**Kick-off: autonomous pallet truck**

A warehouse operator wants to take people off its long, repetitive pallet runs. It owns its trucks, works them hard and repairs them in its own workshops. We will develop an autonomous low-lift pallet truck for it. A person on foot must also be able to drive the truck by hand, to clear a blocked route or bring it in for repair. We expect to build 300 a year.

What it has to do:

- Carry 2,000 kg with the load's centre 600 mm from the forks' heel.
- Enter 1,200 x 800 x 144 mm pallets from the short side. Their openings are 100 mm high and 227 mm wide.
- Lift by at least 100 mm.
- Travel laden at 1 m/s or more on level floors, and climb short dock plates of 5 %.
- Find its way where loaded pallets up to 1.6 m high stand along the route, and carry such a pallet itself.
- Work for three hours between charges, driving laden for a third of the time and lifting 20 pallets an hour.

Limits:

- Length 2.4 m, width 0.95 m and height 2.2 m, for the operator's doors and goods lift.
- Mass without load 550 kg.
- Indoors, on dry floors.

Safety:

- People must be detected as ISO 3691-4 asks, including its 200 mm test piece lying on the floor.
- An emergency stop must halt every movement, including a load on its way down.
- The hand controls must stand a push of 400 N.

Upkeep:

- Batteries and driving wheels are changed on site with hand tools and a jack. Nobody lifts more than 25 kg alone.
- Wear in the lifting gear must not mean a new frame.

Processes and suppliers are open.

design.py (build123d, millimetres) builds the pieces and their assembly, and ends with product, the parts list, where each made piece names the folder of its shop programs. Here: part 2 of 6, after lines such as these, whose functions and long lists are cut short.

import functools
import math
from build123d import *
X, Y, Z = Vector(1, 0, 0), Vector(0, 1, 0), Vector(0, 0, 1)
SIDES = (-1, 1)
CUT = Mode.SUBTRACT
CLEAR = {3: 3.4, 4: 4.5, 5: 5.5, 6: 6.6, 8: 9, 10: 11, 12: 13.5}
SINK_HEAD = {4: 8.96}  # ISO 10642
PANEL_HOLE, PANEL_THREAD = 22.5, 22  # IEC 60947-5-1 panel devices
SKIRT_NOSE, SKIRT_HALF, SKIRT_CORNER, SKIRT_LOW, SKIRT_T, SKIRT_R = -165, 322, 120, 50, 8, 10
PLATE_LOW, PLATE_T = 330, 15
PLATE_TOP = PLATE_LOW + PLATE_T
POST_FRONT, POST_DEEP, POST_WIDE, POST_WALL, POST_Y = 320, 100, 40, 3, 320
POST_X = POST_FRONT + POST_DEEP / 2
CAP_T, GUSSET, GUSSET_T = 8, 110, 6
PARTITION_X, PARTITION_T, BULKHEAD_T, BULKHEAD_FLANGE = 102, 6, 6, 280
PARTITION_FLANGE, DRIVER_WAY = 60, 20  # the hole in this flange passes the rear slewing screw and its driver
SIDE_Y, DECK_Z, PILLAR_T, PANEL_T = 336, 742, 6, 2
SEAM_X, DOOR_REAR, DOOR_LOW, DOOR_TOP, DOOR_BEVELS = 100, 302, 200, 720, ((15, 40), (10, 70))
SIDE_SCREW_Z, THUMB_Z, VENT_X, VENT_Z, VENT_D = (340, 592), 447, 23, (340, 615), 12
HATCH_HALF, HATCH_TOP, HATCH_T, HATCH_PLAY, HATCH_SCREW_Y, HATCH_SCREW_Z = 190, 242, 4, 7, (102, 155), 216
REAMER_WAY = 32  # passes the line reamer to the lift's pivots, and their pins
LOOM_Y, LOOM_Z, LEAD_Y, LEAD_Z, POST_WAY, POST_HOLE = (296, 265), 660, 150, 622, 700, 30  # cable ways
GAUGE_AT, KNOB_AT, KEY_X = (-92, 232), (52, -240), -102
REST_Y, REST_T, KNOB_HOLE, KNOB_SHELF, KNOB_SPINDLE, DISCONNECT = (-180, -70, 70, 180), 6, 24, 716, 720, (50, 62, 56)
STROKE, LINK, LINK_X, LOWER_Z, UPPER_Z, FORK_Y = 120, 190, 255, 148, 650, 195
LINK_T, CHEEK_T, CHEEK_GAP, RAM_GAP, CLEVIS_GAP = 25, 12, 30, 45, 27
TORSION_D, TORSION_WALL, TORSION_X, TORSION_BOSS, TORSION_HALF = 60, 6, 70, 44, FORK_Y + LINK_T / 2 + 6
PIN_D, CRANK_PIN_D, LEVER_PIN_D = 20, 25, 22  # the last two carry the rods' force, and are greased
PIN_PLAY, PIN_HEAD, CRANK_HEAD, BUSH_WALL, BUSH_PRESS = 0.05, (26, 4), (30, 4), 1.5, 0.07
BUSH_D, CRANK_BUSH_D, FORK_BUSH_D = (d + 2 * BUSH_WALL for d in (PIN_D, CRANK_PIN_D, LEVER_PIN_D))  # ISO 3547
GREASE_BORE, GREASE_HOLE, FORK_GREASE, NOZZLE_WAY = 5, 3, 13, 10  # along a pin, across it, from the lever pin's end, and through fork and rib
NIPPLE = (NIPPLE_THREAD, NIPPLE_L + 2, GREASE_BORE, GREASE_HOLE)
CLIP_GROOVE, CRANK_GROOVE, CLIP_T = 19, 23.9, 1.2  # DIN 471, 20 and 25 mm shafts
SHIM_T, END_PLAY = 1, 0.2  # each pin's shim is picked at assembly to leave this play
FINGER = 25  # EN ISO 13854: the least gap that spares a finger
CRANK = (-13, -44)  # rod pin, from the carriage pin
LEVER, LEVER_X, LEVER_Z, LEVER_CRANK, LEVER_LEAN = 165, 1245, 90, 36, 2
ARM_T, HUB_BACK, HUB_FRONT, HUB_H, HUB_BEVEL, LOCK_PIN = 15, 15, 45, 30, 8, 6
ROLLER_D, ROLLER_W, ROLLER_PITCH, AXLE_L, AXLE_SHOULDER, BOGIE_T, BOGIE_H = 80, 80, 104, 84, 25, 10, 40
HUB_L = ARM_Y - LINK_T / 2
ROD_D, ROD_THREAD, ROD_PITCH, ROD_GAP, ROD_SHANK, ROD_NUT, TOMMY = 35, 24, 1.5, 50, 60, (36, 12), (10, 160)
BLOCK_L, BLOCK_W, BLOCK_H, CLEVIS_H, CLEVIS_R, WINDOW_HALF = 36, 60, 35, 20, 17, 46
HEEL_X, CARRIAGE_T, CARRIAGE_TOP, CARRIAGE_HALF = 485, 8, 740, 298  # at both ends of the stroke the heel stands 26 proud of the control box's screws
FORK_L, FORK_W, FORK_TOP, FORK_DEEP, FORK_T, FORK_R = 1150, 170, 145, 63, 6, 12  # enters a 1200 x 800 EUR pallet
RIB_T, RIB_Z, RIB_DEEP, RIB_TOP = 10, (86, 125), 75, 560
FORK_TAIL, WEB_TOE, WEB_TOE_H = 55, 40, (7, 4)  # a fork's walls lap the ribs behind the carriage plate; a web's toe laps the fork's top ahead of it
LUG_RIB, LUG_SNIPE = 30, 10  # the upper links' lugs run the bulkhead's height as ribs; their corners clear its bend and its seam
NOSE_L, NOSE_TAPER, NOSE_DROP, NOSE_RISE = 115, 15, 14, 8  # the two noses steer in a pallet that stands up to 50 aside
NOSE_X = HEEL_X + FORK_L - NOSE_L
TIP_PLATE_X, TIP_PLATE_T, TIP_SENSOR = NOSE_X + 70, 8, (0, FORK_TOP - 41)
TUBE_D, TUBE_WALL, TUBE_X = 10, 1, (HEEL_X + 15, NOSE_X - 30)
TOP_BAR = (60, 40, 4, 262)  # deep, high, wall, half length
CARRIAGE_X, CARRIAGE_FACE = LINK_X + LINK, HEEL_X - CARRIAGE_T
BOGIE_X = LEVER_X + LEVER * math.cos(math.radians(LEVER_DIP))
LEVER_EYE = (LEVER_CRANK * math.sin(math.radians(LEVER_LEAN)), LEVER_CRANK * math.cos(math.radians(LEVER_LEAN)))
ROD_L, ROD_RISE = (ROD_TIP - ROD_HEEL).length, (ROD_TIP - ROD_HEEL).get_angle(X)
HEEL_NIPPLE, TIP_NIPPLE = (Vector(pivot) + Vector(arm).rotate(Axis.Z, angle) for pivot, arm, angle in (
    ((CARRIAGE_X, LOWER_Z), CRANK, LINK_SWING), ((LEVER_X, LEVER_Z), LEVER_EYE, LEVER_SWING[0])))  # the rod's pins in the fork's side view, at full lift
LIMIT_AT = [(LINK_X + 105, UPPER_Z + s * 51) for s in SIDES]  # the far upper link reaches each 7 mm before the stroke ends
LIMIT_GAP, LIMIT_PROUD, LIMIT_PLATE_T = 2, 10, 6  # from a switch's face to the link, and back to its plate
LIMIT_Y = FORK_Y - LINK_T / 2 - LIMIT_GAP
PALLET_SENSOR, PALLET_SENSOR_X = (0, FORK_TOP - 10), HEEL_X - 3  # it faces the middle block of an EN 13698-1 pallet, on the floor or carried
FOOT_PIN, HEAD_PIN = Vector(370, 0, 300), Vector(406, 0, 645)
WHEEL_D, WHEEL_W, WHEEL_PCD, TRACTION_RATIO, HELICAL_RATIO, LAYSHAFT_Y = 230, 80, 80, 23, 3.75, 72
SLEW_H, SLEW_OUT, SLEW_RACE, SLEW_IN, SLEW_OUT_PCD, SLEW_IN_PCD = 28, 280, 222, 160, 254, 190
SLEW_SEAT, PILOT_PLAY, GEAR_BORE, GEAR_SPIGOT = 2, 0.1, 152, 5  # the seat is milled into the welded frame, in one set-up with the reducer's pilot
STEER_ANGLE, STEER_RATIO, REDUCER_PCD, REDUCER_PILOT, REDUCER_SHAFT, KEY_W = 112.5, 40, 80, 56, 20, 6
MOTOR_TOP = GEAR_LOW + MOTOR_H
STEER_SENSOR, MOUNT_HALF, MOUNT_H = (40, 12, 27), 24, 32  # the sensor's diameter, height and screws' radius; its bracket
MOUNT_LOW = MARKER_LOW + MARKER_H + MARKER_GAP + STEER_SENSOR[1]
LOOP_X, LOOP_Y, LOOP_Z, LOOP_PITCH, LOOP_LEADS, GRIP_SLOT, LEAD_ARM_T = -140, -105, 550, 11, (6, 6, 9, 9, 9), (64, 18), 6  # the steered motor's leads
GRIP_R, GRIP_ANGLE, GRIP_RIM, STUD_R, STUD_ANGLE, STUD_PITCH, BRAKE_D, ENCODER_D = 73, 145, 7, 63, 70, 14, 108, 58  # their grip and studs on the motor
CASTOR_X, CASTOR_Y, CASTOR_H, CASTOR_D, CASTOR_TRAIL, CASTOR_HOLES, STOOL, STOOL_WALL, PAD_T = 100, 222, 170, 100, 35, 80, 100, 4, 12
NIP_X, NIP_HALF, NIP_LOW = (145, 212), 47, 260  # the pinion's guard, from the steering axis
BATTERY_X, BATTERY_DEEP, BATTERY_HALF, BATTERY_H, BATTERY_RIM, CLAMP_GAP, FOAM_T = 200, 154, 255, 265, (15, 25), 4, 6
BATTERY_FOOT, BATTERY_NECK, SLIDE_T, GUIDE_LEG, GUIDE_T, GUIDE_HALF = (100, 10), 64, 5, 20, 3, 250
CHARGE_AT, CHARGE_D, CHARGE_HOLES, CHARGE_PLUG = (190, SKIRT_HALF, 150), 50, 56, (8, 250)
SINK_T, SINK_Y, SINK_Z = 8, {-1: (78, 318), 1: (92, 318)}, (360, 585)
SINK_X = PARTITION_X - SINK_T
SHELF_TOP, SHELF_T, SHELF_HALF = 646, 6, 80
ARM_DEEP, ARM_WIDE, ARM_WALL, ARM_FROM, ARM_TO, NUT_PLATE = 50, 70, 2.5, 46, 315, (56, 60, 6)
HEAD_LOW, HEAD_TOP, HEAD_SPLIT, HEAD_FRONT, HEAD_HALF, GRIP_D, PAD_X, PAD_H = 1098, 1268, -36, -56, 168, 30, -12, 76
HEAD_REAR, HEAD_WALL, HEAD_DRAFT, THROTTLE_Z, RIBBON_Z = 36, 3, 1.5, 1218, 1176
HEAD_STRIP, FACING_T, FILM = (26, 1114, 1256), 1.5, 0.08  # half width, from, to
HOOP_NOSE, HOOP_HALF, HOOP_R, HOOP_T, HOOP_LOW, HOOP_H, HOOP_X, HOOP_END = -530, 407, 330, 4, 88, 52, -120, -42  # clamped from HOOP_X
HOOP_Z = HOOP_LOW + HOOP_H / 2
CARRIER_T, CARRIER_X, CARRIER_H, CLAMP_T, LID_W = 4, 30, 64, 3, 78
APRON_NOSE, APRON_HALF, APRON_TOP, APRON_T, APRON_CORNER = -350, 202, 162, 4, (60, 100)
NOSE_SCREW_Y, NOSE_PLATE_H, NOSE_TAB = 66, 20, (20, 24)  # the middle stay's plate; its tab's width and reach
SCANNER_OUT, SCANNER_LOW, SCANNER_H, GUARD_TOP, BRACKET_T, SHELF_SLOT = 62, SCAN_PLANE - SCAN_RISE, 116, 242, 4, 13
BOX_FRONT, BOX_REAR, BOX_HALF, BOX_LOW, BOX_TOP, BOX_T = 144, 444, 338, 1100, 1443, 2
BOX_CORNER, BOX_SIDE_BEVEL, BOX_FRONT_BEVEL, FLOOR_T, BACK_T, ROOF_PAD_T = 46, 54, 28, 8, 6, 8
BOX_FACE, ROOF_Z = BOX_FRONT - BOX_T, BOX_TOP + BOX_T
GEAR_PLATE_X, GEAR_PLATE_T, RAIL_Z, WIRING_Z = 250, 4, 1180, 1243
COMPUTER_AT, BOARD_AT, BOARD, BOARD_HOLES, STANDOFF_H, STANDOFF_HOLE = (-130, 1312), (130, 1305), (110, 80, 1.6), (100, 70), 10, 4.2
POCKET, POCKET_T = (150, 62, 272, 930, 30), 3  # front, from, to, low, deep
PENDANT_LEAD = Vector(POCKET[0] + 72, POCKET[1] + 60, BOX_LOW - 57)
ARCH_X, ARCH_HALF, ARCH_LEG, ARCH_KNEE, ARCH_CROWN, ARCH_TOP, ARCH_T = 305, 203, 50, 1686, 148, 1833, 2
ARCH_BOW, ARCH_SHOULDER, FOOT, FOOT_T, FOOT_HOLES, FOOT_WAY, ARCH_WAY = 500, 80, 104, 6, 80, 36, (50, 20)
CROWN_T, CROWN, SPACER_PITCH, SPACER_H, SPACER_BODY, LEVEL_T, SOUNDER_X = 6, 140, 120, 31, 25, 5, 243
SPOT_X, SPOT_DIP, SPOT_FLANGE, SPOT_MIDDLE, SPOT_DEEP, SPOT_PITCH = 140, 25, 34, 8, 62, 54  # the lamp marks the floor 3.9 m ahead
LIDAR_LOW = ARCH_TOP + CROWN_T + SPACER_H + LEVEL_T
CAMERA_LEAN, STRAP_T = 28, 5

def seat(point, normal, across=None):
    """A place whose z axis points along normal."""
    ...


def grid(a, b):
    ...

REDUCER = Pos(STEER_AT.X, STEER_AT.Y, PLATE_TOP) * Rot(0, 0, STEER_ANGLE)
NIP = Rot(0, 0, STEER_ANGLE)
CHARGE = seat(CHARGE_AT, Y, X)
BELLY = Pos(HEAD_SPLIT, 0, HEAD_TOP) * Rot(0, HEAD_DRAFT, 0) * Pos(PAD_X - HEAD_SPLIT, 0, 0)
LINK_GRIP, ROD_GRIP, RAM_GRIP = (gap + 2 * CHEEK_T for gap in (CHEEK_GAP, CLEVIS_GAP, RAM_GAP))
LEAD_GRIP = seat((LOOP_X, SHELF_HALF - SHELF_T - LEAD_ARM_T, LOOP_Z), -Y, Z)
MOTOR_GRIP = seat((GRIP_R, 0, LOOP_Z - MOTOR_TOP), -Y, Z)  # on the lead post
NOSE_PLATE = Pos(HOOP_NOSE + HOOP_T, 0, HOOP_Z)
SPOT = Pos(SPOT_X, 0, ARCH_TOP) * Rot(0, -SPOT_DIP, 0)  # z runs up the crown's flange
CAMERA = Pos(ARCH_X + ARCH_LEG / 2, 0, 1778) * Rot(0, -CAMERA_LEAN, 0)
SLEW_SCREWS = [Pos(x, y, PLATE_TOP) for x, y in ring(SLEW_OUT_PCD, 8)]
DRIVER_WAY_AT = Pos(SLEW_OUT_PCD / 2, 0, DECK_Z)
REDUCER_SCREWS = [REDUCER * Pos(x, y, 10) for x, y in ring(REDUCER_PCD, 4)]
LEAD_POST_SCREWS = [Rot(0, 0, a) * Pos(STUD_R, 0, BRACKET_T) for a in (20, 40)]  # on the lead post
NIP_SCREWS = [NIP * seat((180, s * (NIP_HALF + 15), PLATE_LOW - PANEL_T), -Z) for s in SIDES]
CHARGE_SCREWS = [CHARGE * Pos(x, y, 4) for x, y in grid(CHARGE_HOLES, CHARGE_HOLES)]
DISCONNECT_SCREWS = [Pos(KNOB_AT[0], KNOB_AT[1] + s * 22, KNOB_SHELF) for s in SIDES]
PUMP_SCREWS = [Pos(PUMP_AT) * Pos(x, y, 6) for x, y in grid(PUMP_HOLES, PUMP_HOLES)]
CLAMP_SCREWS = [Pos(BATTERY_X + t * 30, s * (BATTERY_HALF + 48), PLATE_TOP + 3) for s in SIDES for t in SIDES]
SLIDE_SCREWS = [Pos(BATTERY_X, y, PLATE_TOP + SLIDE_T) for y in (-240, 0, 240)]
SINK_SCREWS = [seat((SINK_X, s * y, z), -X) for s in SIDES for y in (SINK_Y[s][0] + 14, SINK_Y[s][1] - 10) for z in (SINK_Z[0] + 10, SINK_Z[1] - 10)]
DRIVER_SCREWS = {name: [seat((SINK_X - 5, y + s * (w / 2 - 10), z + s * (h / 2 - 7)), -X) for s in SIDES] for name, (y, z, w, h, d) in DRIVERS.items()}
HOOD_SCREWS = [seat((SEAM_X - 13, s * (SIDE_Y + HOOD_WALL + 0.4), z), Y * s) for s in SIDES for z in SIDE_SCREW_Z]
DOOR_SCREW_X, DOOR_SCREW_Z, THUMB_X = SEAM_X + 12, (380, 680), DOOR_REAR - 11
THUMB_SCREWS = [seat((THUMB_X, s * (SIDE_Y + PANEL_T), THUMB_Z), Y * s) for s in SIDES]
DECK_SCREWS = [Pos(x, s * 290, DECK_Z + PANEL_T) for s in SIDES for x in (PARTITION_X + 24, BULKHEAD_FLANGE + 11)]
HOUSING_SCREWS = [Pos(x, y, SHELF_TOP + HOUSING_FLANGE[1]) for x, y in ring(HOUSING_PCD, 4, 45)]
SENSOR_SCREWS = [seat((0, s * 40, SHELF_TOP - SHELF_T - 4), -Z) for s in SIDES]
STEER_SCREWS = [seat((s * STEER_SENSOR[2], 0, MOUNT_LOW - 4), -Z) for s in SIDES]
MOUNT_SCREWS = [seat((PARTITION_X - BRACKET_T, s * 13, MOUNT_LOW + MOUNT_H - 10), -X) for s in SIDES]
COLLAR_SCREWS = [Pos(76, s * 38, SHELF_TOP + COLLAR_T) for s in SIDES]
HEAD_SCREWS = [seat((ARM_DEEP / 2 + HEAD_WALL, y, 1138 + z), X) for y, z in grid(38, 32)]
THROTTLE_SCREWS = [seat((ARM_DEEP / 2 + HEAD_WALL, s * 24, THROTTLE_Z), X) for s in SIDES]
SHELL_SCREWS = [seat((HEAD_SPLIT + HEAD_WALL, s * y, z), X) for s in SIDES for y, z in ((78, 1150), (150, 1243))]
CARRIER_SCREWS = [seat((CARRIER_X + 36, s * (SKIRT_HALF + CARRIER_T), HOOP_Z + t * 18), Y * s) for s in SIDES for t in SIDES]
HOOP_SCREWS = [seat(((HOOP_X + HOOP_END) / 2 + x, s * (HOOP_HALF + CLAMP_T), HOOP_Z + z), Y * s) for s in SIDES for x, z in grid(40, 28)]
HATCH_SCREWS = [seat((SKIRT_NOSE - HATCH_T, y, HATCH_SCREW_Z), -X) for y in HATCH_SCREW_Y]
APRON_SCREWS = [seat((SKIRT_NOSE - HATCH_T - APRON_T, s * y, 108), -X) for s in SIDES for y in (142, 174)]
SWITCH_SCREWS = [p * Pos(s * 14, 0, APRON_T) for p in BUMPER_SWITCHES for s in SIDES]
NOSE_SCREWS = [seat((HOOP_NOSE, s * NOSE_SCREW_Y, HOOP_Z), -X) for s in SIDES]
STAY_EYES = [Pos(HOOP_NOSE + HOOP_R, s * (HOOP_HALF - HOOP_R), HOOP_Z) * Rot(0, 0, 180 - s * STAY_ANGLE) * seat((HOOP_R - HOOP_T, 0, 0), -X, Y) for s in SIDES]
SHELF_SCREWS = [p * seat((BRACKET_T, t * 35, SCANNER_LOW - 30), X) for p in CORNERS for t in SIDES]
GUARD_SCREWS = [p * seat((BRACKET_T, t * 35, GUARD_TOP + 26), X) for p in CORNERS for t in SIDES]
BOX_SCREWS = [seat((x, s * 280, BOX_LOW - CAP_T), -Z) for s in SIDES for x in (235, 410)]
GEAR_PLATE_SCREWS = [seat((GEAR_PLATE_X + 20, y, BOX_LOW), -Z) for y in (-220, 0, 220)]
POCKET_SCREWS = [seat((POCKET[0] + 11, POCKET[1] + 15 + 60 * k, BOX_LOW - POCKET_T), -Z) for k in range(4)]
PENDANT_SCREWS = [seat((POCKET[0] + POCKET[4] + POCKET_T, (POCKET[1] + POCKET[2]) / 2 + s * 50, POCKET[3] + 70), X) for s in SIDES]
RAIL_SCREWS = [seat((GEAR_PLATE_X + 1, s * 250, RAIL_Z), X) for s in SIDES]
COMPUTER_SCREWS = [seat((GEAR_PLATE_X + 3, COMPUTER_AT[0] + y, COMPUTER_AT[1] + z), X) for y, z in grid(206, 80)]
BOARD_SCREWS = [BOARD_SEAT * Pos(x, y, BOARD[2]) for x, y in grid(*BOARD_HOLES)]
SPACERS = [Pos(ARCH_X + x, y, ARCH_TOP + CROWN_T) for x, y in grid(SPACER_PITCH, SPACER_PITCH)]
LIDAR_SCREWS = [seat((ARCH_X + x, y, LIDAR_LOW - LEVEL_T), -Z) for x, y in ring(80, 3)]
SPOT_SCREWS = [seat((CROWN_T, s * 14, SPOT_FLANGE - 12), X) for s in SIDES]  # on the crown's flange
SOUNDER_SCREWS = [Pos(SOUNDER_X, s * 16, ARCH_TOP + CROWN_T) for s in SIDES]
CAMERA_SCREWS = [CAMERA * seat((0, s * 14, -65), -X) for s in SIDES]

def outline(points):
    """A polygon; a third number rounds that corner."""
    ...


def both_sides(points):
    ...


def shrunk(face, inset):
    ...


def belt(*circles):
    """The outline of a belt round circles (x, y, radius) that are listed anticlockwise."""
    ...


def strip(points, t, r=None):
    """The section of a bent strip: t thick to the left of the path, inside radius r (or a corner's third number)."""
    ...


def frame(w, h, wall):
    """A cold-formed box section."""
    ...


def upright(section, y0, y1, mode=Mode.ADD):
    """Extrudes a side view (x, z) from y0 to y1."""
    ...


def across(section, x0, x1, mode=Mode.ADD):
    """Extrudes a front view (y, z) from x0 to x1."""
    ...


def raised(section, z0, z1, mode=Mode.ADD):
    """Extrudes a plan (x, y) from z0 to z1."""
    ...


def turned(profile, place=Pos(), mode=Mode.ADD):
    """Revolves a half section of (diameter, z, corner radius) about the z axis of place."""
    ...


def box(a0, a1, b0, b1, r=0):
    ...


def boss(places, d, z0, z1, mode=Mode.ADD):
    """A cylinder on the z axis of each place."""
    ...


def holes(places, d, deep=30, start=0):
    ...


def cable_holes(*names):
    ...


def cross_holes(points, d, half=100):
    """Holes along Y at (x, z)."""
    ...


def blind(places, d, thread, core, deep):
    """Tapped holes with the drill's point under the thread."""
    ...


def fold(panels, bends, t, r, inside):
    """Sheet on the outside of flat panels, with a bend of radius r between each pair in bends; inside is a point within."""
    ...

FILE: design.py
def make_pocket():
    front, y0, y1, low, deep = POCKET
    back, top = front + deep, BOX_LOW - POCKET_T
    panels = [[(back, y0, low), (back, y1, low), (back, y1, top), (back, y0, top)]]
    panels += [[(back, y0 + 4, z), (back, y1 - 4, z), (front, y1 - 4, z), (front, y0 + 4, z)] for z in (low, top)]
    panels += [[(back, y, low + 4), (back, y, top - 4), (front, y, top - 4), (front, y, low + 4)] for y in (y0, y1)]
    with BuildPart() as part:
        fold(panels, [(0, k) for k in range(1, 5)], POCKET_T, 3, (front, (y0 + y1) / 2, low + 50))
        holes(POCKET_SCREWS, CLEAR[5], 5)
        holes([p * Pos(0, 0, top - low + POCKET_T) for p in POCKET_SCREWS], 10, 5)
        holes(PENDANT_SCREWS, CLEAR[4], 5)
        holes([seat((back + POCKET_T, PENDANT_LEAD.Y, PENDANT_LEAD.Z), X)], 14, 5)
    return part.part


# Arch: two cheeks and two bands, welded and ground into a box section
def arch_path(inset):
    lean = math.atan2(ARCH_HALF - ARCH_CROWN, ARCH_TOP - ARCH_KNEE)
    side = [(ARCH_HALF - inset, ROOF_Z + FOOT_T), (ARCH_HALF - inset, ARCH_KNEE - inset * math.tan(lean / 2), ARCH_BOW - inset),
            (ARCH_CROWN - inset * math.tan(math.pi / 4 - lean / 2), ARCH_TOP - inset, ARCH_SHOULDER - inset)]
    return both_sides(side)


def arch_band(inset):
    return strip([(*p[:2], p[2] - ARCH_T) if len(p) > 2 else p for p in arch_path(inset)], ARCH_T)


def make_arch_cheek():
    with BuildPart() as part:
        across(outline(arch_path(0) + arch_path(ARCH_LEG)[::-1]), -ARCH_T / 2, ARCH_T / 2)
        holes([seat((ARCH_T, ARCH_WAY[0], ARCH_TOP - ARCH_LEG / 2), X)], ARCH_WAY[1])
    return part.part


def make_arch_outer():
    with BuildPart() as part:
        across(arch_band(0), ARCH_T - ARCH_LEG / 2, ARCH_LEG / 2 - ARCH_T)
    return part.part


def make_arch_inner():
    with BuildPart() as part:
        across(arch_band(ARCH_LEG - ARCH_T), ARCH_T - ARCH_LEG / 2, ARCH_LEG / 2 - ARCH_T)
    return part.part


def foot_plate(t, hole):
    with BuildPart() as part:
        raised(box(-FOOT / 2, FOOT / 2, -FOOT / 2, FOOT / 2, 8), 0, t)
        holes([Pos(x, y, t) for x, y in grid(FOOT_HOLES, FOOT_HOLES)], hole)
        holes([Pos(0, 0, t)], FOOT_WAY)
    return part.part


def make_arch_foot():
    return foot_plate(FOOT_T, CLEAR[8])


def make_roof_pad():
    return foot_plate(ROOF_PAD_T, 8)


def make_crown():
    half, tip = CROWN / 2, (SPOT * Pos(0, 0, SPOT_FLANGE)).position
    plan = [(ARCH_X + half, -half, 10), (ARCH_X + half, half, 10), (ARCH_X - half, half, 10), (ARCH_X - half - 40, 28, 20),
            (tip.X - 5, 28), (tip.X - 5, -28), (ARCH_X - half - 40, -28, 20), (ARCH_X - half, -half, 10)]
    with BuildPart() as part:
        upright(strip([(tip.X, tip.Z), (SPOT_X, ARCH_TOP), (ARCH_X + half, ARCH_TOP)], CROWN_T, 6), -half, half)
        raised(outline(plan), ARCH_TOP, tip.Z + CROWN_T, Mode.INTERSECT)
        holes(SPACERS, 6)
        holes([SPOT * p for p in SPOT_SCREWS], CLEAR[6])
        holes(SOUNDER_SCREWS, CLEAR[5])
    return part.part


def make_level_plate():
    with BuildPart() as part:
        raised(box(ARCH_X - CROWN / 2, ARCH_X + CROWN / 2, -CROWN / 2, CROWN / 2, 10), LIDAR_LOW - LEVEL_T, LIDAR_LOW)
        boss(SPACERS, CLEAR[6], 0, 50, CUT)
        holes(LIDAR_SCREWS, CLEAR[5])
    return part.part


def make_camera_strap():
    knee, end = CAMERA.position, (CAMERA * Pos(0, 0, -92)).position
    with BuildPart() as part:
        upright(strip([(knee.X, ARCH_TOP - 8), (knee.X, knee.Z), (end.X, end.Z)], STRAP_T, 5), -25, 25)
        holes(CAMERA_SCREWS, CLEAR[4])
    return part.part


# Tiller head: two moulded shells with a loop grip on each side
def head_body(side, inset):
    """The front (-1) or rear (1) half of the head as a solid, inset from its outside."""
    loop = outline(both_sides([(0, HEAD_LOW - 12, 125), (HEAD_HALF - 6, 1168, 45), (HEAD_HALF + 4, HEAD_TOP - 2, 42)]))
    window = [(58, 1176, 14), (HEAD_HALF - 34, 1182, 18), (HEAD_HALF - 28, HEAD_TOP - 30, 16), (58, HEAD_TOP - 30, 14)]
    middle = outline(both_sides([(45, HEAD_LOW, 15), (55, 1190, 200), (55, HEAD_TOP, 16)]))
    parting, far = Plane.YZ.offset(HEAD_SPLIT), lambda part: part.faces().sort_by(Axis((0, 0, 0), X * side))[-1].edges()
    with BuildPart() as block:
        extrude(parting * shrunk(middle, inset), amount=abs((HEAD_REAR if side > 0 else HEAD_FRONT) - HEAD_SPLIT) - inset, dir=X * side, taper=HEAD_DRAFT)
        fillet(far(block), 11 - inset)
    with BuildPart() as part:
        extrude(parting * shrunk(loop, inset), amount=GRIP_D / 2 - inset, dir=X * side)
        for s in SIDES:
            across(shrunk(outline([(s * y, z, r) for y, z, r in window]), -inset), -80, 0, CUT)
        fillet(far(part), GRIP_D / 2 - 2.5 - inset)
        add(block.part)
    return part.part


def head_skin(side):
    """A half's outside, with the wells of its screws."""
    with BuildPart() as part:
        add(head_body(side, 0))
        for places, d in ((HEAD_SCREWS, 11), (THROTTLE_SCREWS + SHELL_SCREWS, 9.5)) if side > 0 else []:
            for place in places:
                turned([(0, 0), (d, 0), (d + 0.7, 14), (0, 14)], place, CUT)
    return part.part


def head_shell(side, drilled=False):
    arm, half = ARM_DEEP / 2, ARM_WIDE / 2 + 0.25
    with BuildPart() as hollow:
        add(head_body(side, HEAD_WALL))
        for place in HEAD_SCREWS + THROTTLE_SCREWS if side > 0 else []:
            turned([(0, -HEAD_WALL), (16, -HEAD_WALL), (16.6, 10), (0, 10)], place, CUT)
        for place in SHELL_SCREWS:
            turned([(0, -4), (14.5, -4), (15.2, 14), (0, 14)] if side > 0 else [(0, -2), (8.5, -2), (9.1, -17), (0, -17)], place, CUT)
    with BuildPart() as part:
        add(head_skin(side))
        add(hollow.part, mode=CUT)
        cross_holes([(HEAD_SPLIT, THROTTLE_Z)], 10.4, 60)
        for place in SHELL_SCREWS:
            turned([(0, 0), (4.6, 0), (4.6, -4), (0, -4)] if side > 0 else [(0, -2), (3.4, -2), (3.15, -14.5), (0, -14.5)], place, CUT)
        if side > 0:
            raised(outline([(HEAD_SPLIT - 1, -half - 0.8), (arm, -half), (arm, half), (HEAD_SPLIT - 1, half + 0.8)]), HEAD_LOW - 1, HEAD_LOW + 12, CUT)  # for the arm
            holes(HEAD_SCREWS, CLEAR[6], 8)
            holes(THROTTLE_SCREWS, CLEAR[5], 8)
            holes([seat((HEAD_REAR, 0, RIBBON_Z), X)], 6, HEAD_WALL + 1)  # for the keypad's lead
        if drilled:
            holes([BELLY], PANEL_HOLE, HEAD_WALL + 1, 1)
    return part.part


def make_front_shell():
    return head_shell(-1)


def make_rear_shell(drilled=True):
    return head_shell(1, drilled)


def make_head_strip():  # on an adhesive film
    half, low, high = HEAD_STRIP
    with BuildPart() as part:
        across(box(-half, half, low, high, 8), HEAD_FRONT - FILM - FACING_T, HEAD_FRONT - FILM)
    return part.part


# Bumper
def make_hoop():
    with BuildPart() as part:
        path = [(HOOP_END, HOOP_HALF), (HOOP_NOSE, HOOP_HALF), (HOOP_NOSE, -HOOP_HALF), (HOOP_END, -HOOP_HALF)]
        raised(strip(path, HOOP_T, HOOP_R - HOOP_T), HOOP_LOW, HOOP_LOW + HOOP_H)
        holes(HOOP_SCREWS + NOSE_SCREWS, CLEAR[4])
        holes(STAY_EYES, CLEAR[5], 10, 5)
    return part.part


def make_carrier():
    out = HOOP_HALF - HOOP_T
    with BuildPart() as part:
        raised(strip([(CARRIER_X + 54, SKIRT_HALF + CARRIER_T), (CARRIER_X, SKIRT_HALF + CARRIER_T), (CARRIER_X, out), (HOOP_X, out)], CARRIER_T, 4), -CARRIER_H / 2, CARRIER_H / 2)
        holes([Pos(0, 0, -HOOP_Z) * p for p in CARRIER_SCREWS], CLEAR[8], 10)
        holes([Pos(0, 0, -HOOP_Z) * p for p in HOOP_SCREWS], 4, 15)
    return part.part


def make_carrier_lid():
    rear = CARRIER_X + CLAMP_T
    with BuildPart() as part:
        upright(strip([(HOOP_END, 0), (rear, 0), (rear, CLAMP_T - CARRIER_H)], CLAMP_T, 3), -LID_W / 2, LID_W / 2)
    return part.part


def make_nose_plate():  # inside the hoop's nose; the middle stay is tied to its tab
    (wide, reach), half, low, high = NOSE_TAB, NOSE_SCREW_Y + 9, -NOSE_PLATE_H / 2, NOSE_PLATE_H / 2
    top = high + 2 * CLAMP_T + 2
    with BuildPart() as part:
        upright(strip([(reach, top), (0, top), (0, low)], CLAMP_T, 3), -wide / 2, wide / 2)
        across(box(-half, half, low, high, 4), 0, CLAMP_T)
        holes([NOSE_PLATE.inverse() * p for p in NOSE_SCREWS], 4)
        holes([Pos(reach - 8, 0, top)], 5, CLAMP_T)
    return part.part


def make_hoop_clamp():
    with BuildPart() as part:
        upright(box((HOOP_X - HOOP_END) / 2, (HOOP_END - HOOP_X) / 2, -HOOP_H / 2, HOOP_H / 2, 4), -CLAMP_T / 2, CLAMP_T / 2)
        cross_holes(grid(40, 28), CLEAR[4])
    return part.part


def make_apron():
    rear, (dx, dy) = SKIRT_NOSE - HATCH_T - APRON_T, APRON_CORNER
    plan = [(rear, -APRON_HALF), (rear, APRON_HALF), (APRON_NOSE + dx, APRON_HALF), (APRON_NOSE, APRON_HALF - dy), (APRON_NOSE, dy - APRON_HALF), (APRON_NOSE + dx, -APRON_HALF)]
    top = [Vector(x, y, APRON_TOP) for x, y in plan]
    panels = [top]
    for a, b, drop in zip(top, top[1:] + top[:1], (68, 26, 26, 26, 26, 26)):
        gap = (b - a).normalized() * 3
        panels.append([a + gap, b - gap, b - gap - Z * drop, a + gap - Z * drop])
    with BuildPart() as part:
        fold(panels, [(0, k) for k in range(1, 7)], APRON_T, 4, (-250, 0, APRON_TOP - 10))
        holes(APRON_SCREWS, CLEAR[8], 5)
        holes(SWITCH_SCREWS, CLEAR[4], 5)
        cable_holes("Apron grommet")
    return part.part


def scanner_bracket(way, reach):
    """An angle with a round nose; its flange goes up (way 1) or down (-1) the skirt."""
    with BuildPart() as part:
        upright(strip([(0, way * 44), (0, 0), (reach, 0)][::way], BRACKET_T, 4), -68, 68)
        raised(outline([(-5, -62), (reach, -62, 42), (reach, 62, 42), (-5, 62)]), -50, 50, Mode.INTERSECT)
        if way > 0:
            holes([seat((BRACKET_T, s * 35, 30), X) for s in SIDES], CLEAR[6])
        else:
            with BuildSketch(Plane.YZ):  # the scan plane is levelled in these slots
                with Locations(*[(s * 35, -30) for s in SIDES]):
                    SlotOverall(SHELF_SLOT, CLEAR[6], rotation=90)
            extrude(amount=BRACKET_T, mode=CUT)
            holes([Pos(SCANNER_OUT, s * 35, 0) for s in SIDES], CLEAR[5])
    return part.part


def make_scanner_guard():
    return scanner_bracket(1, SCANNER_OUT + 58)


def make_scanner_shelf():
    return scanner_bracket(-1, SCANNER_OUT + 52)


# Drive frame, welded
def skirt_path(inset):
    x, y, cut = SKIRT_NOSE + inset, SKIRT_HALF - inset, SKIRT_CORNER - 0.586 * inset
    return [(POST_FRONT, y), (x + cut, y), (x, y - cut), (x, cut - y), (x + cut, -y), (POST_FRONT, -y)]


def make_skirt():
    r = WHEEL_D / 2 + HATCH_PLAY
    with BuildPart() as part:
        raised(strip(skirt_path(0), SKIRT_T, SKIRT_R), SKIRT_LOW, PLATE_LOW)
        # With the truck jacked under its posts and steered to full lock, the drive wheel is unscrewed and drawn out through this arch
        across(belt((0, 0, r), (0, WHEEL_D / 2 - HATCH_PLAY, r)), SKIRT_NOSE, SKIRT_NOSE + SKIRT_T, CUT)
        holes([CHARGE], CHARGE_D + 2, 14)
        holes(CHARGE_SCREWS, 5, 14)
        holes(CARRIER_SCREWS + APRON_SCREWS + HATCH_SCREWS, 8, 18)
        holes(SHELF_SCREWS + GUARD_SCREWS, 6, 14)
        cable_holes("Skirt grommet", "Skirt plug")
    return part.part


def make_wheel_hatch():
    with BuildPart() as part:
        across(box(-HATCH_HALF, HATCH_HALF, SKIRT_LOW, HATCH_TOP, 6), SKIRT_NOSE - HATCH_T, SKIRT_NOSE)
        holes(APRON_SCREWS + HATCH_SCREWS, CLEAR[8])
        cable_holes("Apron grommet")
    return part.part


def make_drive_plate(milled=True):
    path = skirt_path(SKIRT_T / 2)
    with BuildPart() as part:
        raised(outline([path[0], *[(*p, 10) for p in path[1:-1]], path[-1]]), PLATE_LOW, PLATE_TOP)
        holes([Pos(0, 0, PLATE_TOP)], SLEW_RACE - 6)
        holes([REDUCER], REDUCER_PILOT + PILOT_PLAY if milled else REDUCER_PILOT - 2)
        if milled:
            boss([Pos(0, 0, PLATE_LOW)], SLEW_OUT + PILOT_PLAY, 0, SLEW_SEAT, CUT)
        holes(SLEW_SCREWS, CLEAR[10])
        holes(REDUCER_SCREWS, 6)
        holes(PUMP_SCREWS, 8)
        holes(CLAMP_SCREWS + NIP_SCREWS, 6)
        holes(SLIDE_SCREWS, 4)
        cable_holes("Plate grommet")
    return part.part


def make_post():
    with BuildPart() as part:
        raised(frame(POST_DEEP, POST_WIDE, POST_WALL), SKIRT_LOW, BOX_LOW - CAP_T)
        holes([seat((0, -POST_WIDE / 2, POST_WAY), -Y)], POST_HOLE, POST_WALL)
        cross_holes([(0, FOOT_PIN.Z)], REAMER_WAY)
        holes([seat((VENT_X, POST_WIDE / 2, z), Y) for z in VENT_Z], VENT_D, POST_WALL)
    return part.part


def make_post_cap():
    with BuildPart() as part:
        raised(box(210, BOX_REAR - 8, POST_Y - 56, POST_Y + POST_WIDE / 2, 6), -CAP_T / 2, CAP_T / 2)
        holes([Pos(p.position.X, p.position.Y, CAP_T) for p in BOX_SCREWS[2:]], CLEAR[8])
        holes([Pos(POST_X, POST_Y - 3, CAP_T)], 26)
    return part.part


def make_gusset():
    with BuildPart() as part:
        upright(outline([(0, -8), (-8, 0), (-GUSSET, 0), (-GUSSET, -10), (-10, -GUSSET - 10), (0, -GUSSET - 10)]), -GUSSET_T / 2, GUSSET_T / 2)
    return part.part


def make_bulkhead():
    slot = 44 + FINGER  # beyond the swing of an upper link
    x, half, top = POST_FRONT - BULKHEAD_T, SIDE_Y - BULKHEAD_T, DECK_Z - BULKHEAD_T
    panels = [[(x, -half, PLATE_TOP), (x, half, PLATE_TOP), (x, half, top), (x, -half, top)],
              [(x, 8 - half, top), (x, half - 8, top), (BULKHEAD_FLANGE, half - 8, top), (BULKHEAD_FLANGE, 8 - half, top)]]
    panels += [[(x, y, PLATE_TOP), (x, y, top - 8), (BULKHEAD_FLANGE, y, top - 8), (BULKHEAD_FLANGE, y, PLATE_TOP)] for y in (-half, half)]
    with BuildPart() as part:
        fold(panels, [(0, 1), (0, 2), (0, 3)], BULKHEAD_T, 6, (200, 0, 500))
        for s in SIDES:
            across(box(s * FORK_Y - CHEEK_GAP / 2, s * FORK_Y + CHEEK_GAP / 2, UPPER_Z - slot, UPPER_Z + slot, 3), x, POST_FRONT, CUT)
        cable_holes("Bulkhead grommet")
        holes(THUMB_SCREWS + DECK_SCREWS, 5, 10)
    return part.part


def make_partition(drilled=True):  # its unbroken flange takes the tiller's load across to the deck's screws
    half = SIDE_Y - PILLAR_T
    with BuildPart() as part:
        upright(strip([(PARTITION_X + PARTITION_FLANGE, DECK_Z), (PARTITION_X, DECK_Z), (PARTITION_X, PLATE_TOP)], PARTITION_T, 6), -half, half)
        if drilled:  # after bending, since it lies close to the bend
            holes([DRIVER_WAY_AT], DRIVER_WAY, PARTITION_T)
        holes(SINK_SCREWS + MOUNT_SCREWS, 6)
        holes(DECK_SCREWS, 5, 10)
        cable_holes("Partition grommet")
    return part.part


def make_pillar():
    with BuildPart() as part:
        upright(box(SEAM_X - 25, SEAM_X + 21, SIDE_SCREW_Z[0] - 16, DOOR_TOP - 6, 3), -PILLAR_T / 2, PILLAR_T / 2)
        cross_holes([(HOOD_SCREWS[0].position.X, z) for z in SIDE_SCREW_Z], 6)
        cross_holes([(DOOR_SCREW_X, z) for z in DOOR_SCREW_Z], 5)
    return part.part


def make_hood_rest():  # takes a hand's weight on the hood's rear edge
    with BuildPart() as part:
        upright(outline([(0, -24), (0, 0), (-2, 0), (-24, -6, 2), (-24, -12, 2)]), -REST_T / 2, REST_T / 2)
    return part.part


def make_disconnect_bracket():
    x, y = KNOB_AT
    with BuildPart() as part:
        upright(strip([(PARTITION_X, KNOB_SHELF - 40), (PARTITION_X, KNOB_SHELF), (x - 25, KNOB_SHELF)], BRACKET_T, 4), y - 34, y + 34)
        holes([Pos(x, y, KNOB_SHELF)], 14)
        holes(DISCONNECT_SCREWS, CLEAR[5])
    return part.part


def make_pinion_guard():  # x runs out from the steering axis
    ear, top, (inner, outer) = NIP_HALF + 26, PLATE_LOW - PANEL_T, NIP_X
    with BuildPart() as part:
        across(strip([(-ear, top), (-NIP_HALF, top), (-NIP_HALF, NIP_LOW), (NIP_HALF, NIP_LOW), (NIP_HALF, top), (ear, top)], PANEL_T, 2), inner, outer)
        upright(strip([(outer, NIP_LOW), (outer + 7, NIP_LOW), (outer + 7, top - 2)], PANEL_T, 2), 5 - NIP_HALF, NIP_HALF - 5)
        holes([NIP.inverse() * p for p in NIP_SCREWS], CLEAR[6])
    return part.part


def cheek(section, pins, d=PIN_D):
    """A plate of CHEEK_T with its pin holes."""
    upright(section, -CHEEK_T / 2, CHEEK_T / 2)
    cross_holes(pins, d)


def make_link_bracket():  # origin on the pin; it keeps clear of the torsion tube
    top = PLATE_LOW - LOWER_Z
    with BuildPart() as part:
        cheek(outline([(-75, top), (-24, -26, 24), (26, -26, 24), (26, 50, 100), (60, top)]), [(0, 0)])
    return part.part


def make_switch_plate():  # welded behind the bulkhead, beside the far upper link
    (x, low), (_, high), face = *LIMIT_AT, LIMIT_Y - LIMIT_PROUD
    with BuildPart() as part:
        upright(outline([(POST_FRONT, low - 16), (x + 16, low - 16, 12), (x + 16, high + 16, 12), (POST_FRONT, high + 16)]), face - LIMIT_PLATE_T, face)
        cross_holes(LIMIT_AT, 12, FORK_Y)
    return part.part


def make_link_lug():  # origin on the pin; it takes the link's thrust to the drive plate and the bulkhead's flange
    foot, low, top = POST_FRONT - BULKHEAD_T - LINK_X, PLATE_TOP - UPPER_Z, DECK_Z - BULKHEAD_T - UPPER_Z
    edge = foot - LUG_RIB
    with BuildPart() as part:
        cheek(outline([(edge, low), (foot - LUG_SNIPE, low), (foot, low + LUG_SNIPE), (foot, top - LUG_SNIPE), (foot - LUG_SNIPE, top), (edge, top),
                       (edge, 32, 15), (-22, 21, 18), (-22, -21, 18), (edge, -32, 15)]), [(0, 0)])
    return part.part


def make_cylinder_bracket():  # origin on the pin
    top = PLATE_LOW - FOOT_PIN.Z
    with BuildPart() as part:
        cheek(outline([(-210, top), (-210, top - 20), (-50, -75, 60), (30, -45, 30), (30, top, 25)]), [(0, 0)])
    return part.part


def make_stool():
    with BuildPart() as part:
        raised(frame(STOOL, STOOL, STOOL_WALL), PAD_T, PLATE_LOW - CASTOR_H)
    return part.part


def make_castor_pad():
    with BuildPart() as part:
        raised(box(-58, 58, -58, 58, 10), 0, PAD_T)
        holes([Pos(x, y, PAD_T) for x, y in grid(CASTOR_HOLES, CASTOR_HOLES)], 8)
        holes([Pos(0, 0, PAD_T)], 20)
    return part.part


def make_tiller_shelf():
    low = SHELF_TOP - 48
    with BuildPart() as part:
        across(strip([(SHELF_HALF, low), (SHELF_HALF, SHELF_TOP), (-SHELF_HALF, SHELF_TOP), (-SHELF_HALF, low)], SHELF_T, 8), -62, PARTITION_X)
        holes([Pos(0, 0, SHELF_TOP)], 40)
        holes(HOUSING_SCREWS, 6, 20)
        holes(SENSOR_SCREWS, 4, 12)
        holes(COLLAR_SCREWS, 5, 15)
    return part.part


def make_lead_arm():  # welded inside the shelf's far flange; it carries the grip of the steered motor's leads
    top, low, half = SHELF_TOP - 20, LOOP_Z - GRIP_SLOT[0] / 2 - 10, GRIP_SLOT[1] / 2 + 10
    with BuildPart() as part:
        upright(outline([(-10, top), (LOOP_X + 50, top, 30), (LOOP_X - half, top - 28, 15), (LOOP_X - half, low, 15), (LOOP_X + half, low, 15),
                         (LOOP_X + half, top - 48, 15), (-62, top - 24), (-10, top - 24)]), LEAD_GRIP.position.Y, SHELF_HALF - SHELF_T)
        with BuildSketch(Plane(LEAD_GRIP)):
            SlotOverall(*GRIP_SLOT)
        extrude(amount=-LEAD_ARM_T, mode=CUT)
    return part.part


def make_lead_post():  # on the traction motor's end shield; its grip turns with the motor and keeps the loop's bending off the studs
    half, middle = GRIP_SLOT[1] / 2 + GRIP_RIM, LOOP_Z - MOTOR_TOP
    inner, outer, toe = GRIP_R - half, GRIP_R + half, lambda r: tuple((X * r).rotate(Axis.Z, 50))[:2]
    crest = middle + (GRIP_SLOT[0] - GRIP_SLOT[1]) / 2
    with BuildPart() as part:
        across(strip([(0, crest), (0, 0), (10, 0)], BRACKET_T, 4), inner, outer)
        boss([seat((GRIP_R, 0, crest), Y)], 2 * half, 0, BRACKET_T)
        raised(outline([(inner, 10), (outer, 10), (*toe(GRIP_R), 8), toe(BRAKE_D / 2)]), 0, BRACKET_T)
        boss([Pos()], BRAKE_D + 4, 0, BRACKET_T, CUT)
        with BuildSketch(Plane(MOTOR_GRIP)):
            SlotOverall(*GRIP_SLOT)
        extrude(amount=-BRACKET_T, mode=CUT)
        holes(LEAD_POST_SCREWS, CLEAR[5])
    return part.part


def make_sensor_bracket():  # holds the steering sensor over the motor
    with BuildPart() as part:
        upright(strip([(PARTITION_X, MOUNT_LOW + MOUNT_H), (PARTITION_X, MOUNT_LOW), (-STEER_SENSOR[2] - 8, MOUNT_LOW)][::-1], BRACKET_T, 4), -MOUNT_HALF, MOUNT_HALF)
        holes(MOUNT_SCREWS, CLEAR[6])
        holes(STEER_SCREWS, 4)
    return part.part


def make_battery_guide():  # an angle, about its outer corner; its toe holds the battery's foot down while it is drawn out
    with BuildPart() as part:
        upright(outline([(0, 0), (GUIDE_LEG, 0), (GUIDE_LEG, GUIDE_T), (GUIDE_T, GUIDE_T), (GUIDE_T, GUIDE_LEG), (0, GUIDE_LEG)]), -GUIDE_HALF, GUIDE_HALF)
    return part.part


def make_battery_slide():  # the battery runs on it with a pull of 85 N
    half, end = BATTERY_FOOT[0] / 2 - 2, BATTERY_HALF + BATTERY_RIM[0]
    with BuildPart() as part:
        raised(box(BATTERY_X - half, BATTERY_X + half, -end, end, 8), PLATE_TOP, PLATE_TOP + SLIDE_T)
        with Locations(*SLIDE_SCREWS):
            CounterSinkHole(CLEAR[4] / 2, SINK_HEAD[4] / 2, counter_sink_angle=90)
    return part.part


def make_battery_clamp():
    rim = BATTERY_RIM[1] + CLAMP_GAP
    with BuildPart() as part:
        across(strip([(2, rim), (BATTERY_RIM[0] + 7, rim), (BATTERY_RIM[0] + 7, 0), (58, 0)], CLAMP_T, 3), -45, 45)
        holes([Pos(s * 30, 48, CLAMP_T) for s in SIDES], CLEAR[6])
    return part.part


def make_clamp_pad():  # drawn free; the clamp squeezes it by a third
    rim = BATTERY_RIM[1] + CLAMP_GAP
    with BuildPart() as part:
        raised(box(2 - BATTERY_NECK / 2, BATTERY_NECK / 2 - 2, 2, BATTERY_RIM[0] - 1), rim - FOAM_T, rim)
    return part.part


def sink(s):
    with BuildPart() as part:
        across(box(*sorted(s * y for y in SINK_Y[s]), *SINK_Z, 6), SINK_X, PARTITION_X)
        holes(SINK_SCREWS, CLEAR[6])
        holes([p for places in DRIVER_SCREWS.values() for p in places], 5)
    return part.part


def make_controller_plate():
    return sink(1)


def make_contactor_plate():
    return sink(-1)


def make_gear_plate():
    x, low = GEAR_PLATE_X - GEAR_PLATE_T, BOX_LOW + FLOOR_T
    with BuildPart() as part:
        upright(strip([(x, 1385), (x, low), (x + 36, low)], GEAR_PLATE_T, 4), -275, 275)
        holes(GEAR_PLATE_SCREWS, 4, 14)
        holes(RAIL_SCREWS + COMPUTER_SCREWS, 4)
        holes(BOARD_SCREWS, STANDOFF_HOLE)
        cable_holes("Gear plate grommet")
    return part.part

# Fork frame, welded
def make_fork():  # x from the steering axis, y from the fork's centre line
    half, low, lobe = FORK_W / 2, FORK_TOP - FORK_DEEP, LEVER_Z - 20
    tail = outline([(CARRIAGE_FACE, low), (CARRIAGE_FACE, RIB_Z[1]), (CARRIAGE_FACE - FORK_TAIL, RIB_Z[1], 10), (CARRIAGE_FACE - FORK_TAIL, low, 20)])
    edge = [(CARRIAGE_FACE, low), (LEVER_X - 70, low), (LEVER_X - 40, lobe), (LEVER_X + 40, lobe), (LEVER_X + 70, low), (NOSE_X, low)]
    with BuildPart() as part:
        across(strip([(half, lobe), (half, FORK_TOP), (-half, FORK_TOP), (-half, lobe)], FORK_T, FORK_R), CARRIAGE_FACE, NOSE_X)
        upright(outline(edge + [(NOSE_X, 0), (CARRIAGE_FACE, 0)]), -half, half, CUT)
        for y in (-half, half - FORK_T):
            upright(tail, y, y + FORK_T)
        raised(box(LEVER_X - 280, LEVER_X + 42, -WINDOW_HALF, WINDOW_HALF, 12), FORK_TOP - FORK_T, FORK_TOP, CUT)  # the rod is set through this window
        raised(box(LEVER_X + 66, LEVER_X + LEVER + 96, -WINDOW_HALF, WINDOW_HALF, 12), FORK_TOP - FORK_T, FORK_TOP, CUT)
        cross_holes([(LEVER_X, LEVER_Z)], FORK_BUSH_D)
        cross_holes([(HEEL_NIPPLE.X, HEEL_NIPPLE.Y), (TIP_NIPPLE.X, FORK_TOP - FORK_T - FORK_R - NOZZLE_WAY / 2 - 1)], NOZZLE_WAY)  # for the grease gun
    return part.part


def nose_inside(x):
    """Half the width, and the height, inside a fork's nose at x."""
    run = x - NOSE_X
    return FORK_W / 2 - FORK_T - run * math.tan(math.radians(NOSE_TAPER)), FORK_TOP - FORK_T - run * NOSE_DROP / NOSE_L


def make_fork_nose():  # butt welded to the fork and ground flush
    low, tip = FORK_TOP - FORK_DEEP, NOSE_X + NOSE_L
    (wide, high), (narrow, drop) = nose_inside(NOSE_X), nose_inside(tip)
    walls = [[(NOSE_X, s * wide, high), (tip, s * narrow, drop), (tip, s * narrow, low + NOSE_RISE), (NOSE_X, s * wide, low)] for s in SIDES]
    with BuildPart() as part:
        fold([walls[0][:2] + walls[1][1::-1], *walls], [(0, 1), (0, 2)], FORK_T, FORK_R, (TIP_PLATE_X, 0, low))
    return part.part


def make_fork_rib():  # lies inside a fork's wall and rises behind the carriage plate
    (low, high), back, lobe = RIB_Z, CARRIAGE_FACE - RIB_DEEP, LEVER_Z - 18
    with BuildPart() as part:
        upright(outline([(back, low, 40), (LEVER_X - 66, low), (LEVER_X - 38, lobe), (LEVER_X + 38, lobe), (LEVER_X + 60, low), (LEVER_X + 60, high, 6), (CARRIAGE_FACE, high),
                         (CARRIAGE_FACE, RIB_TOP), (CARRIAGE_FACE - 15, RIB_TOP), (back, LOWER_Z + 50, 100)]), -RIB_T / 2, RIB_T / 2)
        cross_holes([(LEVER_X, LEVER_Z)], FORK_BUSH_D)
        cross_holes([(CARRIAGE_X, LOWER_Z)], CRANK_HEAD[0] + 1)  # for the reamer and the link's pin
        cross_holes([(HEEL_NIPPLE.X, HEEL_NIPPLE.Y)], NOZZLE_WAY)  # this hole and the notch pass the grease gun
        upright(belt(*[(TIP_NIPPLE.X, z, NOZZLE_WAY / 2 + 1) for z in (TIP_NIPPLE.Y - 1, FORK_TOP)]), -RIB_T, RIB_T, CUT)
    return part.part


def make_cable_tube():  # keeps the tip sensor's cable off the rod and lever
    with BuildPart() as part:
        boss([Rot(0, 90, 0)], TUBE_D, *TUBE_X)
        boss([Rot(0, 90, 0)], TUBE_D - 2 * TUBE_WALL, *TUBE_X, CUT)
    return part.part


def make_tip_plate():
    half, top = nose_inside(TIP_PLATE_X + TIP_PLATE_T / 2)
    with BuildPart() as part:
        across(outline(both_sides([(half, FORK_TOP - 57), (half, top - FORK_R), (half - FORK_R, top)])), -TIP_PLATE_T / 2, TIP_PLATE_T / 2)
        holes([seat((TIP_PLATE_T / 2, *TIP_SENSOR), X)], 18)
    return part.part


def make_carriage_plate():
    half, low, clear = FORK_W / 2, FORK_TOP - FORK_DEEP, POST_Y - POST_WIDE / 2 - 21  # a finger's room beside the posts
    notch = lambda y: [(y - half, low), (y - half, FORK_TOP, FORK_R + FORK_T), (y + half, FORK_TOP, FORK_R + FORK_T), (y + half, low)]
    with BuildPart() as part:
        across(outline(both_sides([*notch(FORK_Y), (CARRIAGE_HALF, low), (CARRIAGE_HALF, FORK_TOP + 20, 10), (clear, FORK_TOP + 50, 10), (clear, CARRIAGE_TOP - 6, 12)])),
               CARRIAGE_FACE, HEEL_X)
        holes([seat((HEEL_X, *PALLET_SENSOR), X)], 18)
    return part.part


def make_carriage_web():
    top, x, ceiling, tip = CARRIAGE_TOP - TOP_BAR[1], CARRIAGE_X, FORK_TOP - FORK_T, CARRIAGE_FACE + WEB_TOE
    toe = [(x + 21, ceiling - WEB_TOE_H[0], 10), (tip, ceiling - WEB_TOE_H[1]), (tip, ceiling), (CARRIAGE_FACE, ceiling)]  # it clears the rod's block
    with BuildPart() as part:
        cheek(outline([(CARRIAGE_FACE, top), (x - 27, top), (x - 27, LOWER_Z - 25, 26), (x + 8, LOWER_Z - 25), *toe]), [(x, UPPER_Z)])
        cross_holes([(x, LOWER_Z)], CRANK_PIN_D)
    return part.part


def make_ram_lug():
    top, x, z = CARRIAGE_TOP - TOP_BAR[1], HEAD_PIN.X, HEAD_PIN.Z
    with BuildPart() as part:
        cheek(outline([(CARRIAGE_FACE, top), (CARRIAGE_FACE - TOP_BAR[0] + 8, top), (x - 24, z + 20, 30), (x - 24, z - 22, 20),
                       (x + 48, z - 22, 10), (CARRIAGE_FACE - 12, 380), (CARRIAGE_FACE, 380)]), [(x, z)])
    return part.part


def make_top_bar():
    deep, high, wall, half = TOP_BAR
    with BuildPart() as part:
        upright(frame(deep, high, wall), -half, half)
    return part.part


# Linkage
def make_lower_link():  # origin on the drive frame's pin
    crank, hub = (LINK + CRANK[0], CRANK[1]), (TORSION_X, 0, TORSION_BOSS)
    with BuildPart() as part:
        upright(belt((0, 0, 22), hub, (*crank, 21), (LINK, 0, 26), hub), -LINK_T / 2, LINK_T / 2)
        cross_holes([(0, 0)], BUSH_D)
        cross_holes([(LINK, 0), crank], CRANK_BUSH_D)
        cross_holes([hub[:2]], TORSION_D + 0.4)
    return part.part


def make_torsion_tube():  # welded through both lower links; 2,000 kg set 100 off centre twist it with 1,060 N m, which is 42 MPa
    return round_piece([(d, s * TORSION_HALF) for d, ends in ((TORSION_D, SIDES), (TORSION_D - 2 * TORSION_WALL, SIDES[::-1])) for s in ends])


def make_upper_link():
    with BuildPart() as part:
        upright(belt((0, 0, 20), (LINK, 0, 20)), -LINK_T / 2, LINK_T / 2)
        cross_holes([(0, 0), (LINK, 0)], BUSH_D)
    return part.part


# Each rod is a turnbuckle, left-handed at the heel: a sixth of a turn moves the fork's tip by 2.3, and two nuts lock it.
# The rated load gives it 38 kN, 63 kN if it stands 100 off centre, and 111 kN on a bump then. That is 300 MPa in the thread's relief,
# whose tempered steel yields at 750, and the rod buckles at 160 kN. Its greased bushes bear 61 MPa under the rated load.
ROD_HALF = ROD_L / 2 - ROD_GAP - 2
ROD_END = [(ROD_D, ROD_HALF - ROD_SHANK - 2), (ROD_D - 4, ROD_HALF - ROD_SHANK), (ROD_THREAD - 2.4, ROD_HALF - ROD_SHANK), (ROD_THREAD - 2.4, ROD_HALF - ROD_SHANK + 5),
           (ROD_THREAD, ROD_HALF - ROD_SHANK + 5), (ROD_THREAD, ROD_HALF - 1.5), (ROD_THREAD - 3, ROD_HALF)]
TOMMY_Z = ROD_L / 2 - TOMMY[1]


def make_rod_bar():  # about its middle; z runs to the fork's tip
    with BuildPart() as part:
        turned(solid([(d, -z) for d, z in ROD_END[::-1]] + ROD_END))
        boss([seat((0, 0, TOMMY_Z), X)], TOMMY[0], -ROD_D, ROD_D, CUT)
    return part.part


def make_rod_block():  # origin on the pin of its clevis
    with BuildPart() as part:
        across(box(-BLOCK_W / 2, BLOCK_W / 2, -BLOCK_H / 2, BLOCK_H / 2), ROD_GAP, ROD_GAP + BLOCK_L)
        holes([seat((ROD_GAP + BLOCK_L, 0, 0), X)], ROD_THREAD, BLOCK_L)
    return part.part


def make_heel_block():
    return make_rod_block()


def make_tip_block():
    return make_rod_block()


def make_rod_cheek():
    with BuildPart() as part:
        with BuildSketch(mode=Mode.PRIVATE) as side:
            Circle(CLEVIS_R)
            Rectangle(ROD_GAP, CLEVIS_H, align=(Align.MIN, Align.CENTER))
            fillet([v for v in side.vertices() if 5 < v.X < 15], 6)
        cheek(side.face(), [(0, 0)], CRANK_PIN_D)
    return part.part


HUB_CORNERS = [(HUB_FRONT - 5, s * (HUB_H / 2 - 6), 12) for s in SIDES]  # room for the weld round a hub
ARM_ROOT, LUG_ROOT = [(-8, 8, 11), (-8, -7, 11)], (-1, 2, 22)  # both keep 10 off the floor, and the rod's pin draws out over the arm


def make_lever_arm():  # origin on the lever's pin
    end = (BOGIE_X - LEVER_X, ROLLER_D / 2 - LEVER_Z)
    with BuildPart() as part:
        upright(belt(*ARM_ROOT, (*end, 20), HUB_CORNERS[1]), -ARM_T / 2, ARM_T / 2)
        cross_holes([(0, 0)], LEVER_PIN_D)
        cross_holes([end], BUSH_D)
    return part.part


def make_lever_lug():
    with BuildPart() as part:
        upright(belt(LUG_ROOT, *HUB_CORNERS, (LEVER_EYE[0] + 16, LEVER_EYE[1] - 3, 17), (*LEVER_EYE, 19)), -LINK_T / 2, LINK_T / 2)
        cross_holes([(0, 0)], LEVER_PIN_D)
        cross_holes([LEVER_EYE], CRANK_BUSH_D)
    return part.part


def make_lever_hub():  # flat bar, deep the way the rod pushes; both ends are bevelled all round for their welds
    with BuildPart() as part:
        upright(box(-HUB_BACK, HUB_FRONT, -HUB_H / 2, HUB_H / 2), -HUB_L / 2, HUB_L / 2)
        chamfer(part.faces().filter_by(Axis.Y).edges(), HUB_BEVEL)
        cross_holes([(0, 0)], LEVER_PIN_D)
        holes([Pos(0, 0, HUB_H / 2)], LOCK_PIN, HUB_H)
    return part.part


def shaft(d, z0, z1, lead=1):
    """Half section of a plain length with a lead-in at each end."""
    return [(d - 2 * lead, z0), (d, z0 + lead), (d, z1 - lead), (d - 2 * lead, z1)]


def solid(section):
    return [(0, section[0][1]), *section, (0, section[-1][1])]


def pin_section(grip, d=PIN_D - PIN_PLAY, head=PIN_HEAD, groove=CLIP_GROOVE, clip=CLIP_T):
    """A headed pin with a clip's groove, about the middle of its grip."""
    z = -grip / 2 - SHIM_T - END_PLAY
    return [(d - 2, z - clip - 3), (d, z - clip - 2), (d, z - clip - 0.1), (groove, z - clip - 0.1), (groove, z), (d, z),
            (d, grip / 2), (head[0], grip / 2), (head[0], grip / 2 + head[1] - 0.5), (head[0] - 1, grip / 2 + head[1])]


def round_piece(section):
    with BuildPart() as part:
        turned(section)
    return part.part


def make_link_pin():
    return round_piece(solid(pin_section(LINK_GRIP)))


def crank_section(grip):
    return pin_section(grip, CRANK_PIN_D - PIN_PLAY, CRANK_HEAD, CRANK_GROOVE)


def grease_way(nipple, deep):
    """A nipple's thread, the bore behind it, and the hole that leads the grease to the bush, deep under the nipple."""
    blind([nipple], *NIPPLE[:3], deep + GREASE_HOLE)
    boss([nipple * seat((0, 0, -deep), X)], GREASE_HOLE, 0, CRANK_PIN_D, CUT)
